Subject: Remote-controlled crawler mower for steep banks

We build machines for grounds contractors and fruit growers, and sell them through dealers. They are asking for a remote-controlled crawler lawn mower, so that nobody has to stand on a steep bank with a machine. We expect to sell 300 a year.

It should cut 800 mm wide through rough grass that hides stones and stumps. The operator sets the cutting height from the transmitter, from 30 to 130 mm. It must work on banks of 40 degrees, across the slope and up and down with either end leading, and hold still there when it stops. Working speed should reach 3 km/h. It will live outdoors, in wet grass, dust and mud.

Closed for transport, it has to fit a trailer bay 1,500 mm wide and 1,200 mm long. It must pass under branches at 700 mm and weigh no more than 300 kg.

Our dealers already service a 608 cc vertical-shaft petrol engine, so please use it: 12 kW at 3,600 rpm, a 1 inch shaft with a 1/4 inch key, and four mounting bolts on a 254 mm circle. Everything else electrical on the machine should run at 24 V, to suit the dealers' chargers. The engine keeps its own 12 V starter.

Loss of radio, or a press on a stop button, must stop both tracks and blades. We will put the machine through the thrown-object test of ISO 5395. Dealers must be able to change belts, blades and bearings with ordinary hand tools.

Parts and labour should stay under 5,500 euros. The machine will be built by a steel fabricator with one welding bay. There is no money for press tools, moulds or casting patterns.

## Design

**What a 40 degree bank asks**

I expect about 269 kg, 29 of them a weight at the front. Straight up 40 degrees, with rolling drag of a tenth of the load on the ground, the machine needs 2,639 N x (0.64 + 0.08) = 1,900 N. Across the bank, 1,700 N pushes it sideways. The first figure sizes the drives, the second the chassis. Stones and stumps size the cutter and the deck's guides.

**Where the cutter goes**

A deck ahead of the tracks would cut clear of them. But the deck is 650 mm long and the tracks 820, so that machine exceeds the 1,200 mm bay. I hang the deck between the tracks. The price is that the cut ends 252 mm inside the machine's outer edge on each side.

One 800 mm rotor would take 800 mm of length, and at engine speed its tips would run at 151 m/s. Two 414 mm rotors run at 78 m/s. Side by side they would have to leave an uncut strip. Set 180 mm apart lengthwise and 386 mm across, they overlap by 28 mm in the cut and still pass each other with 12 mm to spare. Together they take 594 mm of length.

**The engine rides on the deck**

An engine fixed to the chassis would save lifting it. But the deck moves 130 mm, and each spindle is only 213 mm from the crankshaft. No V-belt stands that misalignment. So engine, generator and tank stand on the deck, and belts and fuel hoses never flex with the lift.

Equal pulleys of 125 mm drive each rotor through its own belt, with a sprung jockey in the slack run. Blades of 6 mm wear steel swing back on a bush when they strike. They are cranked down 15 mm, so that the bolt heads run above the cut.

Steel walls stand between blades and rubber flaps. The front guard reaches 3 mm below the blades, the side and rear skirts 13 mm.

**Lifting 130 mm level**

On each side two bell cranks and a bar form a parallelogram, and an electric actuator pushes the bar. At the lowest cut the cranks pass on only half the thrust: 2 x 2,000 N x 0.5, less 15% for friction, leaves 1,700 N. The loaded deck is estimated at 110 kg, or 1,080 N, and two gas springs help. The actuators' screws lock themselves. Coil springs on both sides of each trunnion cushion the rod.

Pins and cranks shouldn't take a stump's blow. Two 25 mm steel posts on the deck therefore run in acetal blocks on the chassis. The right block locates the deck; the left one is slotted sideways, so that the pair can't bind across the machine.

**Track drive**

A hydraulic drive would suit the torque, but pump, motors, cooler and hoses strain the cost target. I use two stock 24 V, 800 W brushless motors with 26:1 gearboxes and spring-applied brakes.

- **Need:** the sprocket's pitch radius is 89 mm, so 1,900 N asks 85 N m of each track. At the 300 kg limit it would be 94.
- **Given:** 61 N m rated and 150 N m peak. At their rating the drives climb about 25 degrees, and 40 only in overload, for a time not yet shown.
- **Turning on the spot:** with 630 mm of track on the ground, 1,120 mm between the tracks and a sideways friction of 0.85, it adds about 28 N m at each sprocket.
- **Speed:** 115 rpm x 0.56 m gives 3.9 km/h.

The wheels run on sealed 6204 bearings and the spindles on 6205s, which any dealer can buy. Screws at the front axle tension the track.

**A chassis against side force**

If one track takes the whole 1,700 N, it acts 266 mm below the two cross tubes. Each then sees 226 N m, or about 62 MPa at the rear tube's vent hole. The side members are the harder case. Each is a closed 25 x 50 x 3 mm tube over a 4 mm plate, with three ribs running down toward the track beam. The estimate there is 185 MPa across 45 degrees, still to be tested.

The 300 kg limit leaves room for S235 steel, which serves the cost target better than aluminium. The motor plates are S355. Guard rails of 30 mm square tube run along both sides of engine and box.

The front weight is two bars of 14.5 kg, sawn 246 mm long from 150 x 50 mm flat steel. They lie against the front tube and the plate above it, and two M10 bolts hold each from behind. That plate is welded from behind too, so that the bars lie flat.

**Made without tools of its own**

At 300 a year, with no money for dies or patterns, nearly every steel shape comes from a laser, press brake, saw or lathe.

- **Plates and folded sheet** use five gauges, 2 to 8 mm, apart from the 10 mm guide brackets and sprockets. Most bends have an inside radius of one thickness.
- **Tubes** are sawn, with mitres at the rails' corners. The rear tube, outriggers and anchor stubs, which welding closes, have a 4 mm vent.
- **Turned parts** are mostly sleeves in S235, and shafts, pulleys and housings in C45.
- **Wheels** are welded from laser-cut discs and sawn rings, then finish-bored, so that weld distortion doesn't reach the bearing seats.
- **Finish:** chassis, deck and lift weldments and the front weight are powder-coated; wheels, jockey arms and most loose turned parts are zinc-plated.

**Power, cables and hoses**

Two 12 V, 38 Ah batteries in series sit in the rear box with controllers, contactor and control board. The 1,500 W generator gives 54 A. Both drives at rating draw 78 A, so the batteries cover 24 A at that load.

Three 10 mm² cores in one sleeve run through a grommet to each motor, and a cable tie inside the box takes the pull. The actuators' leads follow the top rails to a plug. Only the engine loom, the generator's leads and the actuators' leads flex with the lift, and they have slack for it.

The stop button and loss of radio drop the contactor and ground the ignition. The brakes close without current.

**Assembly and service**

The chassis is welded with beams, rails and box, then coated. Wheels, gearmotors and the front weight follow. The deck is built complete on the bench and raised from below. The guide blocks go on over its posts, then it is pinned to the cranks, and the blocks are set once it hangs. Tracks, electrics and lid come last.

A blade belt comes off through a gate in the engine base once its cover is unscrewed; the right belt runs lowest on the engine's pulley and has to come off first. Each blade hangs on one M12 bolt.

**Check against the brief**

- **Cut 800 mm:** met in width, 386 + 414 = 800. The front guard bends the grass before the blades reach it, so the cut in rough growth is to be tested.
- **Height 30 to 130 mm:** met, 20 to 150 at rest. The tips are estimated to rise 4.5 mm at speed.
- **40 degrees, either end leading:** met against tipping. With the deck raised and no front weight, the centre of mass is estimated 54 mm behind the middle and 264 mm high, and the machine would tip at atan(261/264) = 45 degrees nose-up, against 54 tail first. The front weight of 240 x 54 / 450 = 29 kg, 450 mm ahead of the middle, brings the centre to the middle and 269 mm high. The machine then tips at atan(315/269) = 49.5 degrees with either end leading, and the board cuts out at 44 both ways. The climb asks 85 N m of drives rated at 61, so their heating over the length of a bank is to be worked out from the supplier's overload times, then tested; if it is too much, gearmotors rated for 94 N m must go in. Grip and the engine's oil supply with either end uphill are to be tested too. The engine's maker has to give its tilt limit; below 40 degrees, the sump needs another oil pickup.
- **Across 40 degrees:** the estimated tipping angle is 64 degrees. Grip, motor heating and the engine's oil supply at that tilt are to be tested.
- **Holding still:** spring brakes fitted; to be tested on the bank.
- **3 km/h:** met, 3.9 at the motors' rated speed.
- **Trailer bay:** met, 1,304 mm wide and about 1,000 long.
- **700 mm branches:** met, 595 with the deck raised.
- **300 kg:** about 269, and the blade clutch comes on top; to be weighed before it counts as met.
- **Given engine and 24 V:** met; the control board makes the receiver's 5 V from the 24.
- **Stopping tracks and blades:** met for the tracks, missed for the blades. The circuit stops the engine, but the model has no blade clutch yet, so the blades turn whenever the engine runs and coast down without a brake; their run-down time is to be tested. Before release a 24 V clutch, with a brake that closes without current, must go between the crankshaft and the blade belts, switched from the transmitter and cut off by the stop circuit; its room under the engine base has to be worked out.
- **ISO 5395 thrown objects:** to be tested.
- **Service with hand tools:** met for blades and blade belts. The generator's belt comes off only after both of these, and its lock nuts have to be reached inside the engine base, which is to be tested. Bearings are press fits, which by themselves would need a puller and a press, so dealers get wheels and spindles as exchange units with their bearings already pressed in. That meets the need for wheel bearings. It is still missed for spindle bearings, which take a hoist as well. For spindles the engine base is first unbolted and hoisted off with the engine: the left one must rise 36 mm for its shaft to leave the deck, and its pulley has only 17 mm above it. Before release the base's side walls must be opened above both pulleys, so that a spindle can rise and slide out with the engine in place; the strength left in the walls has to be worked out.
- **Outdoor use:** coatings, sealed bearings and a drained switch recess are provided; to be tested.
- **5,500 euros:** not costed. Stock gearmotors, S235 and the absence of dedicated tools serve it, but parts and labour still have to be priced.
- **300 a year from one welding bay:** not shown; the welding hours per machine have to be worked out.

One more weak spot: a stump at a deck corner is estimated to put 200 MPa into a guide post, and one side of the deck can run 30 mm ahead of the other. Both stay open: the blow has to be measured on a real stump, along with the blades' own strikes, and the actuators need position sensors and a pair of relays each, instead of the one pair they share, so that the board can keep the deck level; neither is in the model yet.

design.py (build123d, millimetres) builds the pieces and their assembly, and ends with product, the parts list, where each made piece names the folder of its shop programs. Its other words: bodies: what moves as one, the first standing still; joins: how the copies of a body hold; joints: a tree, each at 0 in the pose drawn; stops: copies that meet at the end of a range; loops: pins that close a linkage; couples: gears, screws, belts and cables; springs: their two ends; cables: drawn only; order: each copy with the way it comes from, and how far; show: about six seconds of the product at work; bends: pressed aside as the other moves; yearly: how many are made in a year; spec: the ratings, loads, sizes and flows of such a product; drives: what moves each axis; tools: tool points with their payload. Part 1 of 4:

FILE: design.py
"""Radio-controlled tracked slope mower, 800 mm cut, 608 cc, open frame.

x is forward, y to the left, z up. Sizes across the machine are given for the left side.
"""
import math
from bisect import bisect
from contextlib import contextmanager
from functools import cache
from itertools import accumulate

from build123d import *


SHEET, PLATE, WALL, THICK, HEAVY = 2, 3, 4, 6, 8  # steel gauges
TUBE, TUBE_WALL, TUBE_CORNER = 30, 2, 1.5  # square tube of rails and posts; a tube's corner radius is so many walls

# Tracks and wheels
TRACK_Y, TRACK_W, CARCASS, TRACK_EDGE, TREAD, LINKS = 560, 130, 17, 8, 13, 37
RUN_Z = CARCASS + TREAD  # inner face of the lower run
IDLER_X, IDLER_D, ROLLER_D, ROLLER_X = 315, 130, 110, (-110, 90)
IDLER_Z, ROLLER_Z = RUN_Z + IDLER_D / 2, RUN_Z + ROLLER_D / 2
RIM_W, RIM_WALL, RIM_GAP, DISC_IN = 42, 5, 40, 26  # the guide horns run in the gap
HUB_D, HUB_BORE, HUB_L, HUB_MOUTH = 56, 40, 120, 7  # the bearings lie so deep that the mouths hold the outer spacers
WHEEL_BEARING, SPINDLE_BEARING = (20, 47, 14), (25, 52, 15)  # 6204 and 6205 C3
HUB_PRESS, HOUSING_PRESS, SPINDLE_PRESS = 0.03, 0.01, 0.01  # P7 where the outer ring turns, K7 where it stands, and a k5 shaft
AXLE_D, AXLE_HOLE, AXLE_HEX, AXLE_HEAD, AXLE_THREAD, AXLE_END = 19.95, 20.5, 27, 10, 16, 27
SPACER_D, SPACER_BORE, STRUT_SPACER_D = 27, 21, 14
WHEEL_PLAY = 0.25  # round the outer spacers in the hub, and to each cheek until the axle draws it in
RING_PLAY = 0.75  # round the inner spacer's ring, which floats on the axle inside the turning hub
SPROCKET = (-259, 240)
TEETH, ROOT_R, TIP_R, SPROCKET_T = 11, 77, 88, 10
FLANGE_D, FLANGE_T, BARREL_D, BARREL_L, NOSE_L, HUB_PCD = 78, 14, 40, 45, 11, 60
SHAFT_D, KEY_W, KEY_H, KEY_DEPTH, PULLEY_KEY, SPROCKET_KEY = 25, 8, 7, 4, 25, 50  # DIN 6885
TENSION, TAUT = (-35, 15), 5  # the front axle's slot takes up 1% of the track; a new track is tight so far forward
BLOCK_L, BLOCK_H, BLOCK_W, BLOCK_T, BLOCK_BACK, SCREW_OUT = 38, 22, 30, 5, 18, 11
LUG_X, TENSION_ROD = 212, 115
STRIP_L, STRIP_W, STRIP_H, STRIP_X, STRIP_DZ = 140, 6, 5, -262, 30
NOSE_STRIP_L, NOSE_STRIP_W, NOSE_STRIP_X = 200, 10, 220  # square bars carry the front idler's side force back under the beam's web

# Chassis
SIDE_Y, SIDE_TOP, SIDE_LOW, SIDE_TAPER = 490, 291, 120, (170, 375)
SIDE_TUBE_W, SIDE_TUBE_WALL, SIDE_HOLE = 25, 3, (360, 256)  # a closed tube takes each track's side force to the cross tubes
RIB_W, RIB_FOOT, RIB_KNEE, KNEE = 25, 12, 200, (130, 55)  # ribs tie the beam to that tube, and a knee the motor plate to the rear tube
FRONT_X, JOINT_X, BOX_X, CROSS_H = 425, -132, -352, 50
BEAM_W, BEAM_TOP, BEAM_LOW, BEAM_ENDS, BEAM_WEB, BEAM_NOSE = 140, 148, 55, (-352, 352), (-262, 209), 35
BEAM_NOTCH = 2.5  # radius where the front cheeks leave the web
BUMPER_HOLES = (335, 402)
MOTOR_PLATE = [(JOINT_X, SIDE_LOW), (JOINT_X, 338), (-210, 399), (-290, 399), (-345, 366), (-365, 335), (-365, 230), (-285, SIDE_LOW)]
WINDOW = [(-182, 302), (-182, 330), (-217, 360), (-268, 360), (-306, 324), (-306, 302)]
PILOT_D, MOUNT = 50, 66  # the gear case's spigot and bolt square
GUSSET_X, GUSSET = -128, 42
RAIL = [(-480, 370, 229), (-502, 370, 427), (-292, 370, 507), (150, 370, 516), (440, 336, 451), (440, 286, 257)]  # centre line
FRONT_TOP, FRONT_SLOTS, FRONT_SLOT_Z = 437, ((122, 146), (157, 200), (212, 238)), (383, 397)
FRONT_WEIGHT, WEIGHT_AT, WEIGHT_HOLES = (246, 150, 50), (125, 306), [(-70, 35), (70, 35)]  # two bars bring the centre of mass to the middle of the tracks

# Lift
LIFT = (-88, 42)  # cutting height 20 to 150
LINK_Y, PIVOT_X, PIVOT_Z = 437, (-60, 266), 269
UPPER, CORNER = (2, 68), (-83, 23)
PIN_D, PIN_HOLE, SMALL_PIN, SMALL_HOLE = 12, 12.3, 8, 8.3
FORK, EYE_R, CRANK_HUB_D, CRANK_HUB_L = 7.5, 11.5, 18, 34
BOSS_HOLE, HEAD_SEAT = 25, (20.5, 4.5)  # the pivot pins' heads are sunk, clear of the track
BAR_W, BAR_UP, BAR_DOWN, BAR_END, BAR_HOLE_X = 42, 25, 13, 18, 190
LUG_BACK, LUG_UP = 72, 20  # the deck's lugs, from the crank pivots and the deck's top
ANCHOR, TRUNNION, TRUNNION_D, TRUNNION_L = (-177, 378), (135, 385), 22, 70
ACTUATOR_CLOSED, ACTUATOR_STROKE, ACTUATOR_NOSE, ACTUATOR_ROD = 205, 100, 188, 160  # the lift uses 206 to 304; at its stops the springs give way until the end switches open
ROD_D, PUSH_IN, PUSH_THREAD = 20, 18, 22
SPRING_D, SPRING_WIRE, SPRING_L, SPRING_FREE, SPRING_COILS = 21, 4, 29, 31, 3  # 177 N/mm, 1240 N when solid
STRUT_LOW, STRUT_HIGH = (-72, 220), (150, 335)
STRUT_EYE, STRUT_ROD, STRUT_TUBE, STRUT_OUT, STRUT_STROKE = 6, 6, 15, 285, 110
GUIDE, GUIDE_D, GUIDE_PLAY, GUIDE_SLOT = (45, 392), 24.95, 0.55, 6  # the right block locates the deck; the left one is slotted sideways
GUIDE_BLOCK, GUIDE_BOLTS, BRACKET_W, BRACKET_T, BRACKET_HOLE = (84, 46, 12), 62, 150, 10, 34
GUIDE_PAD, SOCKET_D, SOCKET_BORE, SOCKET_DEEP, SOCKET_FLOOR = (120, 86), 40, 25.05, 28, 5  # each post stands in a socket

# Deck and cutter
DECK_Z, DECK_X, DECK_Y, DECK_CORNER, SKIRT_Z, LIP = 166, (-250, 400), 452, (-160, 320), 95, 32
FLAP_W, FLAP_T, FLAP_LOW, FRONT_FLAPS, REAR_FLAPS, FLAP_BOLT_Z = 90, 4, 90, 10, 7, 185
FRONT_BOLTS, REAR_BOLTS = (-424, -212, 0, 212, 424), (-285, -95, 95, 285)
GUARD_Z = 105  # behind the front flaps steel reaches 3 below the cut, and the skirts 13 at the sides and rear
BASE_Z, BASE_X, BASE_Y, BASE_BOLT_Y, TAB_H, TAB_BOLT_Z = 288, (-235, 243), 190, 94, 76, 228
COVER_Z, COVER_X, COVER_Y, COVER_BOLT = 256, (-148, 241), (191, 350), 52
CROSS_RIB_H, BELT_GATE, COVER_LIP = 84, (60, 268), 16  # a belt passes over its spindle through a gate in the base, which the cover's lip shuts
ENGINE_X, ENGINE_PCD, CRANK_D, CRANK_KEY = 64, 254, 25.4, 6.35  # 1 inch PTO with a 1/4 inch key
GENERATOR_X, GENERATOR_BOLTS, GENERATOR_PD = -148, (90, 124), 80
STAGGER, SPINDLE_Y, TIP = 90, 193, 207  # two rotors overlap by 28 to cut 800
BLADE_Z, BLADE_W, BLADE_PIVOT, BLADE_EDGE, BEVEL, BLADE_LAND, BLADE_BUSH = 108, 50, 95, 48, 30, 0.5, 20
BLADE_STEP, BLADE_FLAT, BLADE_BEND, BLADE_R = 15, 27, 25, 18  # the blades are cranked down, so that every bolt head runs above the cut
CARRIER_Z, CARRIER_W, FLATS, COLLAR_D = BLADE_Z + BLADE_STEP + THICK + 0.5, 60, 20, 32
HOUSING_Z, HOUSING_L, HOUSING_D, HOUSING_FLANGE, HOUSING_FLANGE_T, HOUSING_PCD, HOUSING_BORE = 141, 56, 66, 114, 10, 96, 45
PULLEY_PD, GROOVE_PITCH, PULLEY_HUB, PULLEY_BOSS, PULLEY_STEP = 125, 18, 45, 33, 2
BELT_TOP, BELT_H, BELT_OVER, BELT_FLANK, GROOVE_DEPTH = 12.7, 10, 2.5, 19, 13.5  # SPA section
PULLEY_Z, PULLEY_L = HOUSING_Z + HOUSING_L, 2 * (GROOVE_PITCH + PULLEY_STEP)
GROOVE_Z = [PULLEY_Z + PULLEY_STEP + (k + 0.5) * GROOVE_PITCH for k in range(3)]  # right spindle, left spindle, generator
CRANK_SHOULDER = BASE_Z - 12
ADJUST = (-15, 20)  # the generator in its slots: inward to change its belt, outward to tension it
BELT_L, JOCKEY_PD, JOCKEY_BEARING = 850, 80, (17, 40, 12)  # a sprung jockey runs inside the slack run of each blade belt
JOCKEY_PIVOT, JOCKEY_ARM, JOCKEY_TAIL, JOCKEY_STOP = (30, 85), 70, 50, 38  # the pivot lies so far along the belt from the crankshaft, and to its left
JOCKEY_SWING = (-15, 21)  # inward to change a belt; outward it takes up 3% of it
JOCKEY_HUB_Z, JOCKEY_Z, JOCKEY_HUB_D, JOCKEY_HUB_L, JOCKEY_BORE, STOP_PIN_D = 168, 177, 22, 19.8, 12.1, 10
TAIL_W, TAIL_BACK, HOOK_HOLE, LUG_L = 16, 14, 6, 16  # the spring hooks into a tongue on the arm's tail and one on the deck
PULL_D, PULL_WIRE, PULL_L, PULL_FREE, PULL_COILS = 24, 3, 180, 120, 26  # 3.4 N/mm: 150 N in the slack run, 85 at the end of the take-up
TANK, TANK_SIZE, TANK_POST_Y, TANK_BOLTS = (-168, 0, 472), (146, 256), 160, (56, 274)
STARTER_BATTERY, STARTER_SIZE, STRAP_W = (154, -274), (150, 130, 69), 30  # YT12B, lying flat
STARTER_POSTS, STARTER_FUSE_L = [(-60, 50), (60, 50)], 26  # plus and minus, 28 clear of the strap

# Rear box
STOP_L, PAD, PAD_FREE = 60, 2, 3  # flat bars keep the batteries in place, and foam pads take up their tolerance
BOX_Y, BOX_LOW, BOX_FOOT, BOX_LEAN, BOX_SEAM = 350, 228, -494, 6.4, 398
LID_Z, LID_KNEE, LID_SLOPE, LID_RUN = 478, -440, 30, 89
SEAL, SEAL_FREE, CLINCH_HOLE = 3, 4.4, 4.2  # the shut lid squeezes the foam by a third
HINGE, HINGE_Y, LID_OPEN, LATCH_Y = (-349, 481), 225, 125, 130  # the lid passes its balance at 104 degrees
FAN, FAN_SIZE, FAN_T, FAN_PITCH, FAN_BORE = (-410, 359), 80, 25, 71.5, 76.4
PANEL_Y, PANEL_SIZE, PANEL_DEEP = -175, (50, 204), 18
DRAIN_D, DRAIN_BORE, DRAIN_DOWN, DRAIN_Y = 10, 6, 11, 88  # two tubes lead rain from the switch tray out through the lid
CHARGER = (30, 340)  # the charging socket in the rear wall
BATTERY, BATTERY_SIZE, TIE_Y, TIE_ROD = (-437, 220), (106, 222, 170), 114.5, 195
CONTROLLER, CONTROLLER_SIZE, CONTROLLER_BOLTS = (-440, 75), (96, 40, 140), 70
BOARD_X, BOARD_SIZE, BOARD_HOLES, BOARD_T, STANDOFF = -424, (124, 100), (114, 90), 1.6, 10
PLUGS = {"supply": (54, 31), "contactor": (54, 17), "engine": (53, 2), "left actuator": (53, -18), "right actuator": (53, -32), "fan": (40, -44), "stop": (22, -44), "key": (30, 42),
         "gauge": (12, 43), "receiver": (-55, -8), "right controller": (-40, -43), "left controller": (-40, 43)}  # on the board
CONTACTOR_Z, CONTACTOR_BOLT, RECEIVER_Y = 435, 40, -230
MOTOR_GROMMETS, BIG_GROMMET, SMALL_GROMMETS, AERIAL = ((-80, 395), (80, 395)), (0, 325), ((-325, 452), (325, 452)), (-285, 452)
LEAD_PLUG, RAIL_CLIPS, CLIP_BASE = (38, 12, 10), (68, 224), 2  # the actuators' leads plug in under the top rails, and are clipped so far along them
TRANSMITTER = (-383, -26)

# Gearmotor, along its output shaft from the motor plate
GEARS = (8, 40, 8, 41.6)  # pitch radii: 5 x 5.2 = 26 to 1
CLUSTER_UP = GEARS[2] + GEARS[3]
MOTOR_UP = CLUSTER_UP + GEARS[0] + GEARS[1]
CASE_L, MOTOR_L, BELL_L = 99, 126, 44

# Worked out from the above
INNER_Y = SIDE_Y - WALL
CROSS_Z, CROSS_LOW = SIDE_TOP - CROSS_H / 2, SIDE_TOP - CROSS_H
STUB_Z = SIDE_TOP - CROSS_H + TUBE / 2
UPPER_Z = PIVOT_Z + UPPER[1]
BAR_MID, BAR_PINS = sum(PIVOT_X) / 2 + UPPER[0], PIVOT_X[1] - PIVOT_X[0]
HANGER = (CORNER[0] + LUG_BACK, PIVOT_Z + CORNER[1] - DECK_Z - LUG_UP)
BOSS_L = SIDE_Y - LINK_Y - CRANK_HUB_L / 2 - 0.5
STRUT_BOSS_L = INNER_Y - LINK_Y - STRUT_EYE / 2 - 0.5
STRUT_SPACER_L = (BAR_W - STRUT_EYE) / 2 - PLATE - 0.5
REACH, STRUT_L = math.dist(ANCHOR, TRUNNION), math.dist(STRUT_LOW, STRUT_HIGH)
SPRING_SEAT = TRUNNION_D / 2 + 2.5
ROD_END = REACH - SPRING_SEAT - SPRING_L - 2.5
PUSH_L = PUSH_IN + 2 * (SPRING_SEAT + SPRING_L + 2.5) + 18
BRACKET_Z, POST_Z = DECK_Z + LIFT[1], DECK_Z - SOCKET_DEEP
GUIDE_L = BRACKET_Z + BRACKET_T + GUIDE_BLOCK[2] - LIFT[0] - POST_Z
SPINDLES = {-1: (ENGINE_X - STAGGER, -SPINDLE_Y), 1: (ENGINE_X + STAGGER, SPINDLE_Y)}
BELT_ANGLE, BELT_SPAN = math.degrees(math.atan2(SPINDLE_Y, STAGGER)), math.hypot(STAGGER, SPINDLE_Y)
COLLAR_Z, PULL_Z = CARRIER_Z + HEAVY, JOCKEY_Z + THICK / 2
SPINDLE_LOW, SPINDLE_TOP = CARRIER_Z + 0.5 - HOUSING_Z, HOUSING_L + PULLEY_L - 1  # from the lower bearing
ENGINE_PULLEY_Z = PULLEY_Z + PULLEY_STEP
FLOOR_Z = BOX_LOW + SHEET
HUB_Y = TRACK_Y + SPROCKET_T / 2
X, Y, Z, BACK, DOWN = (1, 0, 0), (0, 1, 0), (0, 0, 1), (-1, 0, 0), (0, 0, -1)
ON_BASE = (Align.CENTER, Align.CENTER, Align.MIN)


def sin(degrees):
    return math.sin(math.radians(degrees))


def cos(degrees):
    return math.cos(math.radians(degrees))


def tan(degrees):
    return math.tan(math.radians(degrees))


def facing(point, z_dir, x_dir=None):
    return Location(Plane(point, x_dir or (Z if abs(z_dir[0]) > 0.9 else X), z_dir))


def grid(width, depth, x=0, y=0):
    return [(x + i * width / 2, y + j * depth / 2) for i in (-1, 1) for j in (-1, 1)]


def ring(diameter, count, start=0):
    return [(diameter / 2 * cos(start + 360 * k / count), diameter / 2 * sin(start + 360 * k / count)) for k in range(count)]


# ---------------------------------------------------------------- features that many pieces share
def outline(points, radius=0, plane=Plane.XY):
    with BuildSketch(plane) as sketch:
        with BuildLine():
            FilletPolyline(*points, radius=radius, close=True) if radius else Polyline(*points, close=True)
        make_face()
    return sketch.sketch


def bent(points, gauge, plane, inside=None):
    """Section of a folded sheet along its middle line; the inside radius is one thickness unless it is given."""
    with BuildSketch(plane) as sketch:
        with BuildLine():
            FilletPolyline(*points, radius=(inside or gauge) + gauge / 2)
        trace(line_width=gauge)
    return sketch.sketch


def flange(a, b, gauge, height):
    """Folds the edge a to b of a plate whose top is z = 0, up to or down to that height; the plate lies to the left."""
    run = Vector(*b) - Vector(*a)
    way = run.normalized()
    plane = Plane(Vector(*b) - way * gauge, (way.Y, -way.X, 0), -way)
    extrude(bent([(-1, -gauge / 2), (1.5 * gauge, -gauge / 2), (1.5 * gauge, height)], gauge, plane), run.length - 2 * gauge, dir=-way)


def holes(points, diameter, plane=Plane.XY, depth=None):
    """Round holes square to the plane: through, or so deep under it."""
    with BuildSketch(plane, mode=Mode.PRIVATE) as sketch:
        with Locations(*points):
            Circle(diameter / 2)
    extrude(sketch.sketch, depth or 2000, dir=-plane.z_dir, both=not depth, mode=Mode.SUBTRACT)


def turned(profile, mode=Mode.ADD, at=Location()):
    """Revolves a closed list of (diameter, z)."""
    revolve(at * outline([(d / 2, z) for d, z in profile], plane=Plane.XZ), Axis(at), mode=mode)


def barrel(diameter, low, high, at=(0, 0), mode=Mode.ADD):
    """A cylinder along z at one place, or at each of a list."""
    with Locations(*[(x, y, low) for x, y in (at if isinstance(at, list) else [at])]):
        Cylinder(diameter / 2, high - low, align=ON_BASE, mode=mode)


def block(xs, ys, zs, radius=0, mode=Mode.ADD):
    box = Solid.make_box(xs[1] - xs[0], ys[1] - ys[0], zs[1] - zs[0], Plane((xs[0], ys[0], zs[0])))
    add(box.fillet(radius, box.edges()) if radius else box, mode=mode)


def peg(a, b, diameter, mode=Mode.ADD):
    run = Vector(b) - Vector(a)
    add(Solid.make_cylinder(diameter / 2, run.length, Plane(a, z_dir=run)), mode=mode)


def wire(points, diameter, radius, mode=Mode.ADD):
    with BuildLine(mode=Mode.PRIVATE) as path:
        FilletPolyline(*points, radius=radius)
    section = Face(Wire.make_circle(diameter / 2, Plane(points[0], z_dir=Vector(points[1]) - Vector(points[0]))))
    sweep(section, path.wire(), mode=mode)


def tapped(diameter, pitch, depth, at):
    """A blind thread at its major diameter, with the tap drill's run-out and point below it."""
    core, floor = tap_drill(diameter, pitch), depth + 3 * pitch
    turned([(0, 0), (diameter, 0), (diameter, -depth), (core, -depth), (core, -floor), (0, -floor - core / 2 / tan(70))], Mode.SUBTRACT, at)


def tap_drill(diameter, pitch):
    return round(diameter - pitch, 1)


def sleeve_profile(outside, bore, length, edge=0.5):
    return [(bore, 0), (outside - 2 * edge, 0), (outside, edge), (outside, length - edge), (outside - 2 * edge, length), (bore, length)]


def sleeve(outside, bore, length):
    with BuildPart() as part:
        turned(sleeve_profile(outside, bore, length))
    return part.part


def runs(wheels):
    """Outward direction and length of the straight run that leaves each wheel of a belt; the wheels are (centre, radius), anticlockwise."""
    for (a, ra), (b, rb) in zip(wheels, wheels[1:] + wheels[:1]):
        lean = math.asin((ra - rb) / (b - a).length)
        yield math.degrees(math.atan2((b - a).Y, (b - a).X) + lean) - 90, (b - a).length * math.cos(lean)


def wraps(wheels):
    normals = [normal for normal, _ in runs(wheels)]
    return [(normal - normals[k - 1]) % 360 for k, normal in enumerate(normals)]


def loop_length(wheels):
    return sum(length + radius * math.radians(wrap) for (_, length), (_, radius), wrap in zip(runs(wheels), wheels, wraps(wheels)))


def loop(wheels):
    with BuildLine(mode=Mode.PRIVATE) as path:
        for (centre, radius), (ahead, size), (normal, _), wrap in zip(wheels, wheels[1:] + wheels[:1], runs(wheels), wraps(wheels)):
            arc = CenterArc(centre, radius, normal - wrap, wrap)
            Line(arc @ 1, ahead + Vector(cos(normal), sin(normal)) * size)
    return path.wire()


def crown(x, y, half, low, high, band, rise, fullness):
    """A cover's outline across x: full shoulders, and a band of that half width raised along the middle."""
    fine = []
    for k in range(401):
        across = half * math.copysign(abs(cos(k * 0.45)) ** (2 / fullness), 200 - k) * (k != 200)
        step = min(max((band - abs(across)) / 14 + 0.5, 0), 1)
        fine.append(Vector(x, y + across, low + (high - low) * (0 < k < 400) * abs(sin(k * 0.45)) ** (2 / fullness) + rise * step * step * (3 - 2 * step)))
    run = [0, *accumulate((b - a).length for a, b in zip(fine, fine[1:]))]
    spots = [(bisect(run, run[-1] * k / 28) - 1, run[-1] * k / 28) for k in range(1, 28)]
    points = [fine[0], *(fine[i] + (fine[i + 1] - fine[i]) * ((s - run[i]) / (run[i + 1] - run[i])) for i, s in spots), fine[-1]]
    return Wire([Edge.make_spline(points, parameters=list(range(len(points)))), Edge.make_line(points[-1], points[0])])


def flowing(rows, fullness):
    """Lofts a cover along x through rows of (x, middle y, half width, low z, high z, band, rise), with a flat underside."""
    return Solid.make_loft([crown(*row, fullness) for row in rows])

# ---------------------------------------------------------------- chassis
def tube(length, height=TUBE, start=X, end=X, width=TUBE, wall=TUBE_WALL):
    """Square or oblong tube along x from 0, cut at both ends square to the given directions."""
    with BuildPart() as part:
        with BuildSketch(Plane.YZ.offset(-TUBE)):
            RectangleRounded(width, height, TUBE_CORNER * wall)
            RectangleRounded(width - 2 * wall, height - 2 * wall, (TUBE_CORNER - 1) * wall, mode=Mode.SUBTRACT)
        extrude(amount=length + 2 * TUBE)
        split(bisect_by=Plane((0, 0, 0), z_dir=start), keep=Keep.TOP)
        split(bisect_by=Plane((length, 0, 0), z_dir=end), keep=Keep.BOTTOM)
    return part.part


def rail_plane(k, side):
    """Where length k of a guard rail lies: x along it. The front post keeps its rear face flat on the cross tube."""
    a, b = (Vector(x, side * y, z) for x, y, z in RAIL[k:k + 2])
    way = (b - a).normalized()
    return Plane(a, way, X if k == 4 else way.cross(Vector(Y) if k < 3 else Vector(Z).cross(way)))


def rail_cuts(k, side):
    """Length and both saw planes of length k; each mitre halves its corner."""
    plane = rail_plane(k, side)
    ways = [plane.x_dir + rail_plane(n, side).x_dir if 0 <= n < len(RAIL) - 1 else plane.x_dir for n in (k - 1, k + 1)]
    start, end = (tuple(way.dot(axis) for axis in (plane.x_dir, plane.y_dir, plane.z_dir)) for way in ways)
    return dict(length=math.dist(RAIL[k], RAIL[k + 1]), start=start, end=end)


def make_rear_post():
    return tube(**rail_cuts(0, 1))


def make_rear_rail():
    return tube(**rail_cuts(1, 1))


def make_top_rail(side):
    return tube(**rail_cuts(2, side))


def make_front_rail(side):
    return tube(**rail_cuts(3, side))


def make_front_post(side):
    return tube(**rail_cuts(4, side))


POST_FACE = rail_plane(0, 1).z_dir * -1  # the rear post's front face looks this way
OUTRIGGER_X = RAIL[0][0] + (TUBE / 2 - POST_FACE.Z * (STUB_Z - RAIL[0][2])) / POST_FACE.X
OUTRIGGER = dict(length=BOX_X - OUTRIGGER_X, start=tuple(POST_FACE))
ANCHOR_POST_L, ANCHOR_STUB_L = ANCHOR[1] - 33 - (SIDE_TOP - CROSS_H), SIDE_Y - THICK - LINK_Y - TUBE / 2
TANK_POST_L, REAR_TUBE_L, VENT = TANK[2] - THICK - BASE_Z, 2 * (SIDE_Y - THICK), 4


def vented_tube(length, height=TUBE, **cuts):
    """Welding closes both its ends, so it has a vent underneath"""
    with BuildPart() as part:
        add(tube(length, height, **cuts))
        holes([(length / 2, 0)], VENT, Plane.XY, height)
    return part.part


def make_outrigger():
    return vented_tube(**OUTRIGGER)


def make_anchor_post():
    return tube(ANCHOR_POST_L)


def make_anchor_stub():
    return vented_tube(ANCHOR_STUB_L)


def make_tank_post():
    return tube(TANK_POST_L)


def make_rear_tube():
    return vented_tube(REAR_TUBE_L, CROSS_H)


def make_front_tube():
    with BuildPart() as part:
        add(tube(2 * INNER_Y, CROSS_H))
        holes([(INNER_Y + s * y, 0) for s in (-1, 1) for y in BUMPER_HOLES], 11, Plane.XZ)  # for the optional bumper
    return part.part


SIDE_TUBE = dict(length=FRONT_X - TUBE - JOINT_X, height=CROSS_H, width=SIDE_TUBE_W, wall=SIDE_TUBE_WALL)
SIDE_TUBE_HOLES = [(x - JOINT_X, z - CROSS_Z, d) for x, z, d in [*((x, PIVOT_Z, BOSS_HOLE) for x in PIVOT_X), (*SIDE_HOLE, 9)]]  # the small one also vents it
PIVOT_BOSS = [*sleeve_profile(BOSS_HOLE - 0.2, PIN_HOLE, BOSS_L)[:-1], (HEAD_SEAT[0], BOSS_L), (HEAD_SEAT[0], BOSS_L - HEAD_SEAT[1]), (PIN_HOLE, BOSS_L - HEAD_SEAT[1])]


def make_side_tube():
    with BuildPart() as part:
        add(tube(**SIDE_TUBE))
        for x, z, diameter in SIDE_TUBE_HOLES:
            holes([(x, z)], diameter, Plane.XZ)
    return part.part


def make_side_plate():
    with BuildPart() as part:
        extrude(outline([(JOINT_X, SIDE_LOW), (SIDE_TAPER[0], SIDE_LOW), (SIDE_TAPER[1], CROSS_LOW - WALL), (SIDE_TAPER[1], CROSS_LOW), (JOINT_X, CROSS_LOW)]), WALL, dir=Z)
        holes([STRUT_LOW], SMALL_HOLE)
    return part.part


def make_tube_cap():
    with BuildPart() as part:
        with BuildSketch():
            RectangleRounded(TUBE, CROSS_H, TUBE_CORNER * TUBE_WALL)
        extrude(amount=WALL)
    return part.part


def make_rib(top):
    """Stands on a plate's inner face, x = 0; the tall one closes the side tube's rear end."""
    low = SIDE_LOW + WALL
    with BuildPart() as part:
        extrude(outline([(0, low), (RIB_FOOT, low), (RIB_W, RIB_KNEE), (RIB_W, top), (0, top)]), THICK, dir=Z)
    return part.part


def make_knee():
    with BuildPart() as part:
        extrude(outline([(0, 0), (0, -KNEE[1]), (RIB_FOOT, -KNEE[1]), (KNEE[0], -HEAVY), (KNEE[0], 0)]), THICK, dir=Z)
    return part.part


def make_motor_plate():
    with BuildPart() as part:
        with BuildSketch() as sketch:
            Polygon(*MOTOR_PLATE, align=None)
            fillet([v for v in sketch.vertices() if v.Y > SIDE_LOW], 15)
            add(outline(WINDOW, 8), mode=Mode.SUBTRACT)
        extrude(amount=THICK, dir=Z)
        holes([SPROCKET], PILOT_D + 0.4)
        holes(grid(MOUNT, MOUNT, *SPROCKET), 9)
    return part.part


def make_track_beam():
    """An upturned channel over the wheels, with round-ended cheeks."""
    half, cheek = (BEAM_W - WALL) / 2, BEAM_TOP - 2 * WALL - 3
    with BuildPart() as part:
        section = bent([(-half, BEAM_LOW), (-half, BEAM_TOP - WALL / 2), (half, BEAM_TOP - WALL / 2), (half, BEAM_LOW)], WALL, Plane.YZ.offset(BEAM_WEB[0]))
        extrude(section, BEAM_WEB[1] - BEAM_WEB[0], dir=X)
        with BuildSketch(Plane.XZ.offset(half), Plane.XZ.offset(-half)):
            with Locations((sum(BEAM_ENDS) / 2, (BEAM_LOW + cheek) / 2)):
                RectangleRounded(BEAM_ENDS[1] - BEAM_ENDS[0], cheek - BEAM_LOW, BEAM_NOSE)
        extrude(amount=WALL / 2, both=True)
        fillet([edge for edge in part.edges().filter_by(Axis.Y) if math.dist((edge.center().X, edge.center().Z), (BEAM_WEB[1], cheek)) < 0.1], BEAM_NOTCH)
        holes([(-IDLER_X, IDLER_Z)] + [(x, ROLLER_Z) for x in ROLLER_X], AXLE_HOLE, Plane.XZ)
        with BuildSketch(Plane.XZ):
            with Locations((IDLER_X + sum(TENSION) / 2, IDLER_Z)):
                SlotCenterToCenter(TENSION[1] - TENSION[0] - (AXLE_HOLE - AXLE_D), AXLE_HOLE)
        extrude(amount=BEAM_W, both=True, mode=Mode.SUBTRACT)
    return part.part


def make_strip(length):
    with BuildPart() as part:
        Box(length, STRIP_W, STRIP_H, align=ON_BASE)
    return part.part


def make_nose_strip():
    with BuildPart() as part:
        Box(NOSE_STRIP_L, NOSE_STRIP_W, NOSE_STRIP_W, align=ON_BASE)
    return part.part


def make_gusset():
    with BuildPart() as part:
        extrude(outline([(8, 0), (GUSSET, 0), (GUSSET, 6), (6, GUSSET), (0, GUSSET), (0, 8)]), WALL, dir=Z)
    return part.part


def ear(width, foot, radius, bore, gauge):
    """A round-topped lug with its hole at the origin and its foot so far below."""
    with BuildPart() as part:
        with BuildSketch():
            Circle(radius)
            turn = math.degrees(math.atan2(foot, width / 2) - math.acos(radius / math.hypot(foot, width / 2)))
            touch = (radius * cos(turn), -radius * sin(turn))
            Polygon((-width / 2, -foot), (width / 2, -foot), touch, (-touch[0], touch[1]), align=None)
        extrude(amount=gauge)
        holes([(0, 0)], bore)
    return part.part


def make_tension_lug():
    return ear(30, SCREW_OUT, 11, 11, THICK)


def make_anchor_ear():
    return ear(24, 58, 11, SMALL_HOLE, WALL)


def make_trunnion_ear():
    return ear(50, TRUNNION[1] - UPPER_Z - BAR_UP + 16, 18, TRUNNION_D + 0.4, PLATE)


def make_deck_lug():
    return ear(50, LUG_UP, 12, PIN_HOLE, WALL)


def make_pivot_boss():
    with BuildPart() as part:
        turned(PIVOT_BOSS)
    return part.part


def make_strut_boss():
    return sleeve(CRANK_HUB_D, SMALL_HOLE, STRUT_BOSS_L)


def make_strut_spacer():
    return sleeve(STRUT_SPACER_D, SMALL_HOLE, STRUT_SPACER_L)


GUIDE_HOLES = [(-GUIDE_BOLTS / 2, 0), (GUIDE_BOLTS / 2, 0)]


def make_guide_bracket():
    """Lies between two ribs; the raised deck stops under it."""
    foot, half, nose = GUIDE[1] - INNER_Y, GUIDE_BLOCK[0] / 2, GUIDE_BLOCK[1] / 2 + 2
    side = [(BRACKET_W / 2, foot), (BRACKET_W / 2, foot + RIB_W), (half, -nose), (half, nose)]
    with BuildPart() as part:
        with BuildSketch() as sketch:
            Polygon(*side, *[(-x, y) for x, y in side[::-1]], align=None)
            fillet(sketch.vertices().group_by(Axis.Y)[-1], 8)
        extrude(amount=BRACKET_T)
        holes([(0, 0)], BRACKET_HOLE)
        holes(GUIDE_HOLES, 8)
    return part.part


def make_guide_block(slotted):
    """Acetal, set to its post once the deck hangs. Its play lets one side of the deck run 30 ahead of the other."""
    bore = GUIDE_D + GUIDE_PLAY
    with BuildPart() as part:
        with BuildSketch():
            RectangleRounded(*GUIDE_BLOCK[:2], 8)
            SlotCenterToCenter(GUIDE_SLOT, bore, rotation=90, mode=Mode.SUBTRACT) if slotted else Circle(bore / 2, mode=Mode.SUBTRACT)
        extrude(amount=GUIDE_BLOCK[2])
        holes(GUIDE_HOLES, 10)
    return part.part


GUIDE_SOCKET = [(11, -SOCKET_FLOOR), *[(d, z - SOCKET_FLOOR) for d, z in sleeve_profile(SOCKET_D, 0, SOCKET_FLOOR + SOCKET_DEEP)[1:-1]],
                (SOCKET_BORE + 2, SOCKET_DEEP), (SOCKET_BORE, SOCKET_DEEP - 1), (SOCKET_BORE, 0), (11, 0)]


def make_guide_socket():
    with BuildPart() as part:
        turned(GUIDE_SOCKET)
    return part.part


def make_guide_pad():
    """Spreads a guide post's load into the deck; it reaches out toward the skirt."""
    with BuildPart() as part:
        with BuildSketch():
            with Locations((0, DECK_Y - HEAVY - GUIDE_PAD[1] / 2 - GUIDE[1])):
                RectangleRounded(*GUIDE_PAD, 10)
        extrude(amount=HEAVY)
        holes([(0, 0)], SOCKET_D + 0.2)
    return part.part


def make_front_plate():
    def edge(z):
        (_, y1, z1), (_, y0, z0) = RAIL[4:]
        return y0 + (y1 - y0) * (z - z0) / (z1 - z0) - 6
    with BuildPart() as part:
        with BuildSketch():
            Polygon((-edge(SIDE_TOP), SIDE_TOP), (edge(SIDE_TOP), SIDE_TOP), (edge(FRONT_TOP), FRONT_TOP), (-edge(FRONT_TOP), FRONT_TOP), align=None)
            low, high = FRONT_SLOT_Z
            for s in (-1, 1):
                for a, b in FRONT_SLOTS:
                    add(outline([(s * a, low), (s * b, low), (s * (b - 4), high), (s * (a - 4), high)][::s], 1.5), mode=Mode.SUBTRACT)
        extrude(amount=PLATE)
        holes([(s * WEIGHT_AT[0] + u, WEIGHT_AT[1] + v) for s in (-1, 1) for u, v in WEIGHT_HOLES], 11)
    return part.part


def make_front_weight():
    """Sawn from flat bar; its rear face, z = 0, has two blind threads."""
    with BuildPart() as part:
        Box(*FRONT_WEIGHT, align=ON_BASE)
        for u, v in WEIGHT_HOLES:
            tapped(10, 1.5, 20, facing((u, v, 0), DOWN))
    return part.part


# ---------------------------------------------------------------- wheels and track drive
def seats(bearing, length, bore, under, mouth=0):
    """Bore of a housing with a seat at each end, so much under the bearing's size and deeper by the mouth, from the top down."""
    _, outside, width = bearing
    low = [(bore, width + mouth), (outside - under, width + mouth), (outside - under, (1 + under) / 2), (outside + 1, 0)]
    return [(d, length - z) for d, z in low[::-1]] + low


def wheel_hub_profile(under=HUB_PRESS):
    return sleeve_profile(HUB_D, HUB_BORE, HUB_L)[1:-1] + seats(WHEEL_BEARING, HUB_L, HUB_BORE, under, HUB_MOUTH)


INNER_SPACER_L, OUTER_SPACER_L = HUB_L - 2 * (HUB_MOUTH + WHEEL_BEARING[2]), (BEAM_W - HUB_L) / 2 - WALL + HUB_MOUTH - WHEEL_PLAY
SHIELD_D, SHIELD_BORE = WHEEL_BEARING[1] - 2 * WHEEL_PLAY, WHEEL_BEARING[0]  # the axle centres the outer spacer, as it does the bearing
OUTER_SPACER = [(SHIELD_BORE, 0), (SPACER_D, 0), (SPACER_D, 2), (SHIELD_D - 1, 2), (SHIELD_D, 2.5), (SHIELD_D, OUTER_SPACER_L - 2), (SHIELD_D - 4, OUTER_SPACER_L), (SHIELD_BORE, OUTER_SPACER_L)]
SHANK_L = BEAM_W - 1  # short of the beam, so that its cheeks are clamped onto the spacers
AXLE = [(0, AXLE_HEAD), (AXLE_HEX - 1, AXLE_HEAD), (AXLE_HEX + 5, AXLE_HEAD - 2), (AXLE_HEX + 5, 0), (AXLE_D, 0), (AXLE_D, 1 - SHANK_L), (AXLE_D - 2, -SHANK_L), (AXLE_THREAD, -SHANK_L),
        (AXLE_THREAD, 1.5 - SHANK_L - AXLE_END), (AXLE_THREAD - 3, -SHANK_L - AXLE_END), (0, -SHANK_L - AXLE_END)]
SPROCKET_HUB = [(SHAFT_D + 1.05, -BARREL_L), (BARREL_D - 2, -BARREL_L), (BARREL_D, 1 - BARREL_L), (BARREL_D, 0), (FLANGE_D - 1, 0), (FLANGE_D, 0.5), (FLANGE_D, FLANGE_T - 1),
                (FLANGE_D - 2, FLANGE_T), (36, FLANGE_T), (36, FLANGE_T + NOSE_L - 1), (34, FLANGE_T + NOSE_L), (SHAFT_D + 0.05, FLANGE_T + NOSE_L), (SHAFT_D + 0.05, 0.5 - BARREL_L)]
KEYWAY = SHAFT_D / 2 + KEY_H - KEY_DEPTH + 0.3  # from the axis to the keyway's floor in a hub


def make_wheel_hub():
    with BuildPart() as part:
        turned(wheel_hub_profile())
    return part.part


def make_rim(diameter):
    with BuildPart() as part:
        barrel(diameter, 0, RIM_W)
        holes([(0, 0)], diameter - 2 * RIM_WALL)
    return part.part


def make_wheel_disc(diameter):
    with BuildPart() as part:
        barrel(diameter - 2 * RIM_WALL - 0.2, 0, WALL)
        holes([(0, 0)], HUB_D + 0.2)
    return part.part


def make_inner_spacer():
    return sleeve(SPACER_D, SPACER_BORE, INNER_SPACER_L)


def make_spacer_ring():
    """Keeps the inner spacer in the middle of the hub until the axle is in"""
    with BuildPart() as part:
        barrel(HUB_BORE - 2 * RING_PLAY, 0, PLATE)
        holes([(0, 0)], SPACER_D + 0.2)
    return part.part


def make_outer_spacer():
    """Sits in the hub's mouth and shields the bearing; its chamfer leads the wheel in between the cheeks"""
    with BuildPart() as part:
        turned(OUTER_SPACER)
    return part.part


def make_axle_bolt():
    with BuildPart() as part:
        turned(AXLE)
        with BuildSketch():
            RegularPolygon(AXLE_HEX / 2, 6, major_radius=False)
        extrude(amount=2 * BEAM_W, both=True, mode=Mode.INTERSECT)
    return part.part


def stud(diameter, length):
    """A bar with an M10 thread in each end."""
    with BuildPart() as part:
        turned(sleeve_profile(diameter, 0, length))
        tapped(10, 1.5, 24, Location((0, 0, length)))
        tapped(10, 1.5, 24, facing((0, 0, 0), DOWN))
    return part.part


def make_front_axle():
    return stud(AXLE_D, BEAM_W)


def make_tension_block():
    """An angle: one leg lies on the beam under the axle's bolt, the other takes the screw."""
    with BuildPart() as part:
        extrude(outline([(0, 0), (BLOCK_L, 0), (BLOCK_L, BLOCK_T), (BLOCK_T, BLOCK_T), (BLOCK_T, BLOCK_H), (0, BLOCK_H)]), BLOCK_W / 2, both=True)
        holes([(BLOCK_BACK, 0)], 11, Plane.XZ)
        holes([(SCREW_OUT, 0)], 10, Plane.YZ)
    return part.part


def make_sprocket():
    with BuildPart() as part:
        with BuildSketch():
            Circle(ROOT_R)
            with PolarLocations(0, TEETH):
                add(outline([(ROOT_R - 8, -13), (TIP_R, -5), (TIP_R, 5), (ROOT_R - 8, 13)], 3))
            for k in range(4):
                SlotArc(Edge.make_circle(54, start_angle=90 * k - 18, end_angle=90 * k + 18), 20, mode=Mode.SUBTRACT)
        extrude(amount=SPROCKET_T / 2, both=True)
        holes([(0, 0)], BARREL_D + 0.4)
        holes(ring(HUB_PCD, 4, 45), 9)
    return part.part


def keyway(width, floor, low, high):
    block((0, floor), (-width / 2, width / 2), (low, high), mode=Mode.SUBTRACT)


def make_sprocket_hub():
    with BuildPart() as part:
        turned(SPROCKET_HUB)
        holes(ring(HUB_PCD, 4, 45), 9)
        keyway(KEY_W, KEYWAY, -BARREL_L, FLANGE_T + NOSE_L)
    return part.part


# ---------------------------------------------------------------- lift
def make_crank_plate():
    """An open triangle; two of them and two hubs make a bell crank."""
    corners = [(0, 0), UPPER, CORNER]
    with BuildPart() as part:
        with BuildSketch():
            for a, b in zip(corners, corners[1:] + corners[:1]):
                SlotCenterPoint(((a[0] + b[0]) / 2, (a[1] + b[1]) / 2), b, 18)
            with Locations(corners[0], UPPER):
                Circle(14)
            with Locations(CORNER):
                Circle(EYE_R)
        extrude(amount=WALL)
        holes(corners[:2], CRANK_HUB_D + 0.2)
        holes([CORNER], PIN_HOLE)
    return part.part


def make_crank_hub():
    return sleeve(CRANK_HUB_D, PIN_HOLE, CRANK_HUB_L)


def make_hanger():
    with BuildPart() as part:
        with BuildSketch():
            SlotCenterPoint((HANGER[0] / 2, HANGER[1] / 2), HANGER, 2 * EYE_R + 1)
        extrude(amount=THICK)
        holes([(0, 0), HANGER], PIN_HOLE)
    return part.part


def make_lift_bar():
    half, top = (BAR_W - PLATE) / 2, BAR_UP - PLATE / 2
    with BuildPart() as part:
        extrude(bent([(-half, -BAR_DOWN), (-half, top), (half, top), (half, -BAR_DOWN)], PLATE, Plane.YZ), BAR_PINS / 2 + BAR_END, both=True)
        holes([(-BAR_PINS / 2, 0), (BAR_PINS / 2, 0)], PIN_HOLE, Plane.XZ)
        holes([(x - BAR_MID, STRUT_HIGH[1] - UPPER_Z) for x in (STRUT_HIGH[0], BAR_HOLE_X)], SMALL_HOLE, Plane.XZ)
    return part.part


PUSH_ROD = [(0, 0), (9.5, 0), (12, 1.25), (12, PUSH_L - 1.25), (9.5, PUSH_L), (0, PUSH_L)]


def make_trunnion():
    with BuildPart() as part:
        turned(sleeve_profile(TRUNNION_D, 0, TRUNNION_L, 1))
        holes([(0, TRUNNION_L / 2)], 12.5, Plane.YZ)
    return part.part


def make_push_rod():
    with BuildPart() as part:
        turned(PUSH_ROD)
    return part.part


def make_rod_spring():
    with BuildPart() as part:
        barrel(SPRING_D, 0, SPRING_L)
        holes([(0, 0)], SPRING_D - 2 * SPRING_WIRE)
    return part.part


def make_guide_post():
    return stud(GUIDE_D, GUIDE_L)


# ---------------------------------------------------------------- deck and cutter
def housing_bolts(x=0, y=0):
    return [(x + u, y + v) for u, v in ring(HOUSING_PCD, 4, 45)]


def spindle_wheels(angle):
    """A blade belt runs round the engine's pulley at the origin, the spindle's on +x, and the jockey, whose arm stands at that angle."""
    jockey = Vector(*JOCKEY_PIVOT) + Vector(cos(angle), sin(angle)) * JOCKEY_ARM
    return [(Vector(0, 0), PULLEY_PD / 2), (Vector(BELT_SPAN, 0), PULLEY_PD / 2), (jockey, JOCKEY_PD / 2)]


def belt_place(s):
    return Pos(ENGINE_X, 0, 0) * Rot(0, 0, BELT_ANGLE + 90 - 90 * s)


def arm_place(s):
    """A jockey arm's pivot, with x along the arm."""
    return belt_place(s) * Pos(*JOCKEY_PIVOT) * Rot(0, 0, JOCKEY_ANGLE)


def plan(place):
    return place.position.X, place.position.Y


def hooked(gauge):
    """How far the wire of a spring's hook lies from the middle of its hole in a plate of that gauge."""
    inside = PULL_D / 2 - PULL_WIRE
    return (HOOK_HOLE - PULL_WIRE) / 2 - inside + math.sqrt(inside ** 2 - (gauge / 2) ** 2)


def spring_place(s):
    """A jockey's spring, from the arm's tail across the deck; its hooks stand upright."""
    x, y = plan(arm_place(s) * Rot(0, 0, TAIL_ANGLE) * Pos(JOCKEY_TAIL, hooked(THICK)))
    return facing((x, y, PULL_Z), (0, -s, 0), Z)


def lug_place(s):
    return facing((spring_place(s) * Pos(0, 0, PULL_L + hooked(PLATE))).position, Z, (0, -s, 0))


JOCKEY_ANGLE = min((k / 10 for k in range(-200, 200)), key=lambda angle: abs(loop_length(spindle_wheels(angle)) - BELT_L))
TAIL_ANGLE = 180 - BELT_ANGLE - JOCKEY_ANGLE  # the tail lies along the machine, and its spring across
GENERATOR_WHEELS = [(Vector(0, 0), PULLEY_PD / 2), (Vector(ENGINE_X - GENERATOR_X, 0), GENERATOR_PD / 2)]


def belt_slots(points, width):
    """The generator's slots in the base, whose top is z = 0"""
    with BuildSketch(mode=Mode.PRIVATE) as sketch:
        with Locations(*[(x - sum(ADJUST) / 2, y) for x, y in points]):
            SlotCenterToCenter(ADJUST[1] - ADJUST[0], width)
    extrude(sketch.sketch, WALL, dir=DOWN, mode=Mode.SUBTRACT)


STRAP_BOLT, STRAP_TOP = (STARTER_BATTERY[0] - STARTER_SIZE[0] / 2 - 16, STARTER_BATTERY[1]), STARTER_SIZE[2] + PAD + SHEET
GUARD_X, CROSS_RIB_X = DECK_X[1] - 3 * PLATE, BASE_X[1] - WALL


def make_deck():
    """Skirts are folded down at the sides, and a lip for the flaps up at the front. The top is z = 0."""
    rear, front, side, knee, back = DECK_X[0] + PLATE, DECK_X[1] - 2 * PLATE, DECK_Y - 2 * PLATE, DECK_CORNER[0], DECK_CORNER[1] - PLATE / 2
    corners = [(knee, -side), (front, -side), (front, side), (knee, side), (rear, back), (rear, -back)]
    skirt = SKIRT_Z - DECK_Z
    with BuildPart() as part:
        extrude(outline(corners), PLATE, dir=DOWN)
        for a, b, height in zip(corners, corners[1:], (skirt, LIP, skirt)):
            flange(a, b, PLATE, height)
        for s, spindle in SPINDLES.items():
            holes([spindle], HOUSING_D + 0.6)
            holes(housing_bolts(*spindle), 9)
            holes([plan(arm_place(s))], JOCKEY_HUB_D + 0.2)
            holes([plan(arm_place(s) * Pos(JOCKEY_STOP, 0))], STOP_PIN_D + 0.2)
            holes([(GUIDE[0], s * GUIDE[1])], SOCKET_D + 0.2)
            with Locations(plan(lug_place(s) * Pos(LUG_L - PLATE / 2, 0))):
                Box(TAIL_W + 0.2, PLATE + 0.2, 2 * PLATE, mode=Mode.SUBTRACT)
        holes([STRAP_BOLT], 6.6)
        holes([(y, FLAP_BOLT_Z - DECK_Z) for y in FRONT_BOLTS], 6.6, Plane.YZ.offset(DECK_X[1]), PLATE)
    return part.part


def make_rear_skirt():
    """One strip from side skirt to side skirt: it keeps flaps and feet from the blades, and is the deck's rear cross member"""
    x, y, end = DECK_X[0] + PLATE / 2, DECK_CORNER[1], (DECK_CORNER[0] + 1, DECK_Y - PLATE / 2)
    with BuildPart() as part:
        extrude(bent([(end[0], -end[1]), (x, -y), (x, y), end], PLATE, Plane.XY), DECK_Z - SKIRT_Z, dir=DOWN)
        block((DECK_X[0], DECK_X[0] + PLATE), (2 * PLATE - y, y - 2 * PLATE), (0, LIP))
        holes([(y, FLAP_BOLT_Z - DECK_Z) for y in REAR_BOLTS], 6.6, Plane.YZ.offset(DECK_X[0] + PLATE), PLATE)
    return part.part


def make_front_guard():
    with BuildPart() as part:
        block((-DECK_Y, DECK_Y), (GUARD_Z, DECK_Z - PLATE), (0, WALL))
    return part.part


def make_flaps(count, bolts):
    """A rubber curtain slit into flaps; its bolts lie on y = 0."""
    top, low = DECK_Z + LIP - FLAP_BOLT_Z, FLAP_LOW - FLAP_BOLT_Z
    with BuildPart() as part:
        with BuildSketch():
            with Locations((0, (top + low) / 2)):
                RectangleRounded(count * FLAP_W, top - low, 5)
            with Locations((0, low)):
                with GridLocations(FLAP_W, 0, count - 1, 1):
                    SlotOverall(2 * (-low - 18), FLAP_T, rotation=90, mode=Mode.SUBTRACT)
        extrude(amount=FLAP_T)
        holes([(x, 0) for x in bolts], 7)
    return part.part


def make_flap_strip(count, bolts):
    with BuildPart() as part:
        with BuildSketch():
            RectangleRounded(count * FLAP_W - 10, 24, 5)
        extrude(amount=PLATE)
        holes([(x, 0) for x in bolts], 6.6)
    return part.part

def tray(xs, ys, gauge, depths):
    """A plate with the given outside sizes, folded down at its right, front, left and rear edges; 0 leaves an edge flat."""
    inset = [2 * gauge * bool(depth) for depth in depths]
    x0, x1, y0, y1 = xs[0] + inset[3], xs[1] - inset[1], ys[0] + inset[0], ys[1] - inset[2]
    corners = [(x0, y0), (x1, y0), (x1, y1), (x0, y1)]
    extrude(outline(corners), gauge, dir=DOWN)
    for a, b, depth in zip(corners, corners[1:] + corners[:1], depths):
        if depth:
            flange(a, b, gauge, -depth)


ENGINE_BOLTS = [(ENGINE_X + x, y) for x, y in ring(ENGINE_PCD, 4, 45)]


def make_engine_base():
    depth = BASE_Z - DECK_Z
    with BuildPart() as part:
        tray(BASE_X, (-BASE_Y, BASE_Y), WALL, [depth] * 4)
        block((COVER_X[0], BASE_X[1] - 2 * WALL), (-BASE_Y, BASE_Y), (-depth, COVER_Z - BASE_Z - WALL), mode=Mode.SUBTRACT)  # the belts pass here
        for s, (x, _) in SPINDLES.items():
            block((x - BELT_GATE[0] / 2, x + BELT_GATE[0] / 2), sorted((0, s * BASE_Y)), (-depth, BELT_GATE[1] - BASE_Z), mode=Mode.SUBTRACT)
        holes([(ENGINE_X, 0)], 90)
        holes(ENGINE_BOLTS, 9)
        holes([(TANK[0], s * TANK_POST_Y) for s in (-1, 1)], 2 * VENT)  # vent the tank's posts
        belt_slots([(GENERATOR_X, 0)], GENERATOR_PD + 10)
        belt_slots(grid(*GENERATOR_BOLTS, GENERATOR_X), 9)
        holes([(s * BASE_BOLT_Y, TAB_BOLT_Z - BASE_Z) for s in (-1, 1)], 10, Plane.YZ)
    return part.part


def tab(pitch, thread, gauge):
    """An upright on the deck with two tapped holes"""
    with BuildPart() as part:
        with BuildSketch() as sketch:
            Rectangle(pitch + 3 * thread, TAB_H, align=(Align.CENTER, Align.MIN))
            fillet(sketch.vertices().group_by(Axis.Y)[-1], 6)
        extrude(amount=gauge)
        holes([(s * pitch / 2, TAB_BOLT_Z - DECK_Z) for s in (-1, 1)], thread)
    return part.part


def make_base_tab():
    return tab(2 * BASE_BOLT_Y, 8, HEAVY)


def make_cover_tab():
    return tab(2 * COVER_BOLT, 6, THICK)


COVER_MID = (sum(COVER_X) / 2, sum(COVER_Y) / 2)
STARTER_LEADS = [(STARTER_BATTERY[0] + x + shift, STARTER_BATTERY[1] + y) for (x, y), shift in zip(STARTER_POSTS, (STARTER_FUSE_L, 0))]


def make_cross_rib():
    """Carries the front of the engine base across the deck; the covers bolt to it, and the battery's strap hooks into it"""
    up = TAB_BOLT_Z - DECK_Z
    with BuildPart() as part:
        with BuildSketch() as sketch:
            Rectangle(2 * (COVER_Y[1] - 10), CROSS_RIB_H, align=(Align.CENTER, Align.MIN))
            fillet(sketch.vertices().group_by(Axis.Y)[-1], 6)
            with Locations((STARTER_BATTERY[1], STRAP_TOP - HEAVY / 2)):
                RectangleRounded(STRAP_W + 4, HEAVY, 1.5, mode=Mode.SUBTRACT)
        extrude(amount=HEAVY)
        holes([(s * BASE_BOLT_Y, up) for s in (-1, 1)], 8)
        holes([(s * COVER_MID[1] + k * COVER_BOLT, up) for s in (-1, 1) for k in (-1, 1)], 6)
    return part.part


def make_belt_cover(leads):
    """The starter battery's leads go straight up through the right one, out of the belts' way."""
    half, width, depth = (COVER_X[1] - COVER_X[0]) / 2, COVER_Y[1] - COVER_Y[0], COVER_Z - DECK_Z
    with BuildPart() as part:
        tray((-half, half), (-width / 2, width / 2), SHEET, (-COVER_LIP, depth, depth, depth))
        holes([(s * COVER_BOLT, TAB_BOLT_Z - COVER_Z) for s in (-1, 1)], 7, Plane.YZ)
        if leads:
            holes([(COVER_MID[0] - x, -COVER_MID[1] - y) for x, y in STARTER_LEADS], 16)
    return part.part


SHELF_Y, THROTTLE_BOLTS = (TANK_SIZE[1] / 2 + 1, TANK_POST_Y + 36), (40, TANK_POST_Y + 26)


def make_tank_shelf(throttle):
    """The left one reaches further out, to carry the hand throttle."""
    with BuildPart() as part:
        edge = SHELF_Y[1] if throttle else SHELF_Y[1] - 16
        extrude(outline([(-50, SHELF_Y[0]), (50, SHELF_Y[0]), (50, edge), (-50, edge)], 5), THICK, dir=Z)
        holes([(s * TANK_BOLTS[0] / 2, TANK_BOLTS[1] / 2) for s in (-1, 1)], 6)
        if throttle:
            holes([(s * THROTTLE_BOLTS[0] / 2, THROTTLE_BOLTS[1]) for s in (-1, 1)], 6)
    return part.part


def make_starter_strap():
    back, top = -STARTER_SIZE[0] / 2 - PAD - SHEET / 2, STRAP_TOP - SHEET / 2
    with BuildPart() as part:
        points = [(back - 22, SHEET / 2), (back, SHEET / 2), (back, top), (CROSS_RIB_X - 1 - STARTER_BATTERY[0], top)]
        extrude(bent(points, SHEET, Plane.XZ), STRAP_W / 2, both=True)
        holes([(STRAP_BOLT[0] - STARTER_BATTERY[0], 0)], 6.6)
    return part.part


JOCKEY_BOSS_L, STOP_PIN_L, STUD_SPIGOT = 20, JOCKEY_Z + THICK + 2 - DECK_Z + PLATE, 16


def make_jockey_arm():
    """A bell crank: the jockey on +x, the spring on the tail, and a curved slot round the stop pin."""
    knee, eye = (plan(Rot(0, 0, TAIL_ANGLE) * Pos(JOCKEY_TAIL, back)) for back in (-TAIL_BACK, 0))
    slack = math.degrees(0.2 / JOCKEY_STOP)
    arc = Edge.make_circle(JOCKEY_STOP, start_angle=slack - JOCKEY_SWING[1], end_angle=-JOCKEY_SWING[0] - slack)
    with BuildPart() as part:
        with BuildSketch():
            SlotCenterPoint((JOCKEY_ARM / 2, 0), (0, 0), 36)
            for a, b in (((0, 0), knee), (knee, eye)):
                SlotCenterPoint(((a[0] + b[0]) / 2, (a[1] + b[1]) / 2), b, TAIL_W)
            SlotArc(arc, STOP_PIN_D + 24)
            SlotArc(arc, STOP_PIN_D + 0.4, mode=Mode.SUBTRACT)
        extrude(amount=THICK)
        holes([(0, 0)], JOCKEY_HUB_D + 0.2)
        holes([(JOCKEY_ARM, 0)], STUD_SPIGOT + 0.2)
        holes([eye], HOOK_HOLE)
    return part.part


def make_jockey_hub():
    return sleeve(JOCKEY_HUB_D, JOCKEY_BORE, JOCKEY_HUB_L)


def make_jockey_boss():
    return sleeve(JOCKEY_HUB_D, 10, JOCKEY_BOSS_L)


def make_jockey_stop():
    return sleeve(STOP_PIN_D, 0, STOP_PIN_L)


def jockey_stud_profile(s):
    """From the arm's top up to the belt's level; the journal is shorter than the bearing, which the bolt clamps."""
    bore, _, width = JOCKEY_BEARING
    seat = GROOVE_Z[s > 0] - width / 2 - JOCKEY_Z - THICK
    return [(0, -THICK), (STUD_SPIGOT - 1, -THICK), (STUD_SPIGOT, 0.5 - THICK), (STUD_SPIGOT, 0), (JOCKEY_HUB_D, 0), (JOCKEY_HUB_D, seat),
            (bore - 0.04, seat), (bore - 0.04, seat + width - 1), (bore - 1.04, seat + width - 0.5), (0, seat + width - 0.5)]


def make_jockey_stud(s):
    profile = jockey_stud_profile(s)
    with BuildPart() as part:
        turned(profile)
        tapped(10, 1.5, 24, Location((0, 0, profile[-1][1])))
    return part.part


def make_spring_lug():
    """An angle that stands in a slot of the deck; the spring pulls toward -x."""
    back = LUG_L - PLATE / 2
    with BuildPart() as part:
        extrude(bent([(-TAIL_W, 0), (back, 0), (back, DECK_Z - PLATE - PULL_Z)], PLATE, Plane.XZ), TAIL_W, both=True)
        with BuildSketch():
            SlotCenterPoint((LUG_L, 0), (0, 0), TAIL_W)
        extrude(amount=PULL_D, both=True, mode=Mode.INTERSECT)
        holes([(0, 0)], HOOK_HOLE)
    return part.part


def make_jockey_spring():
    with BuildPart() as part:
        barrel(PULL_D, 0, PULL_L)
        holes([(0, 0)], PULL_D - 2 * PULL_WIRE)
    return part.part


FLANGE_Z = DECK_Z - HOUSING_Z
SPINDLE_HOUSING = [(HOUSING_D - 2, 0), (HOUSING_D, 1), (HOUSING_D, FLANGE_Z), (HOUSING_FLANGE, FLANGE_Z), (HOUSING_FLANGE, FLANGE_Z + HOUSING_FLANGE_T - 1),
                   (HOUSING_FLANGE - 2, FLANGE_Z + HOUSING_FLANGE_T), (HOUSING_D, FLANGE_Z + HOUSING_FLANGE_T), (HOUSING_D, HOUSING_L - 1), (HOUSING_D - 2, HOUSING_L),
                   *seats(SPINDLE_BEARING, HOUSING_L, HOUSING_BORE, HOUSING_PRESS)]
SPINDLE_KEY_Z, SPINDLE_SPACER_L = HOUSING_L + PULLEY_L / 2, HOUSING_L - 2 * SPINDLE_BEARING[2]
BLADE_BUSH_PROFILE = [(12.3, -3), (31, -3), (32, -2.5), (32, 0), (BLADE_BUSH, 0), (BLADE_BUSH, THICK + 0.2), (BLADE_BUSH - 1, THICK + 0.7), (12.3, THICK + 0.7)]
PULLEY_D = PULLEY_PD + 2 * BELT_OVER
GROOVE_FLOOR = BELT_TOP - 2 * GROOVE_DEPTH * tan(BELT_FLANK)
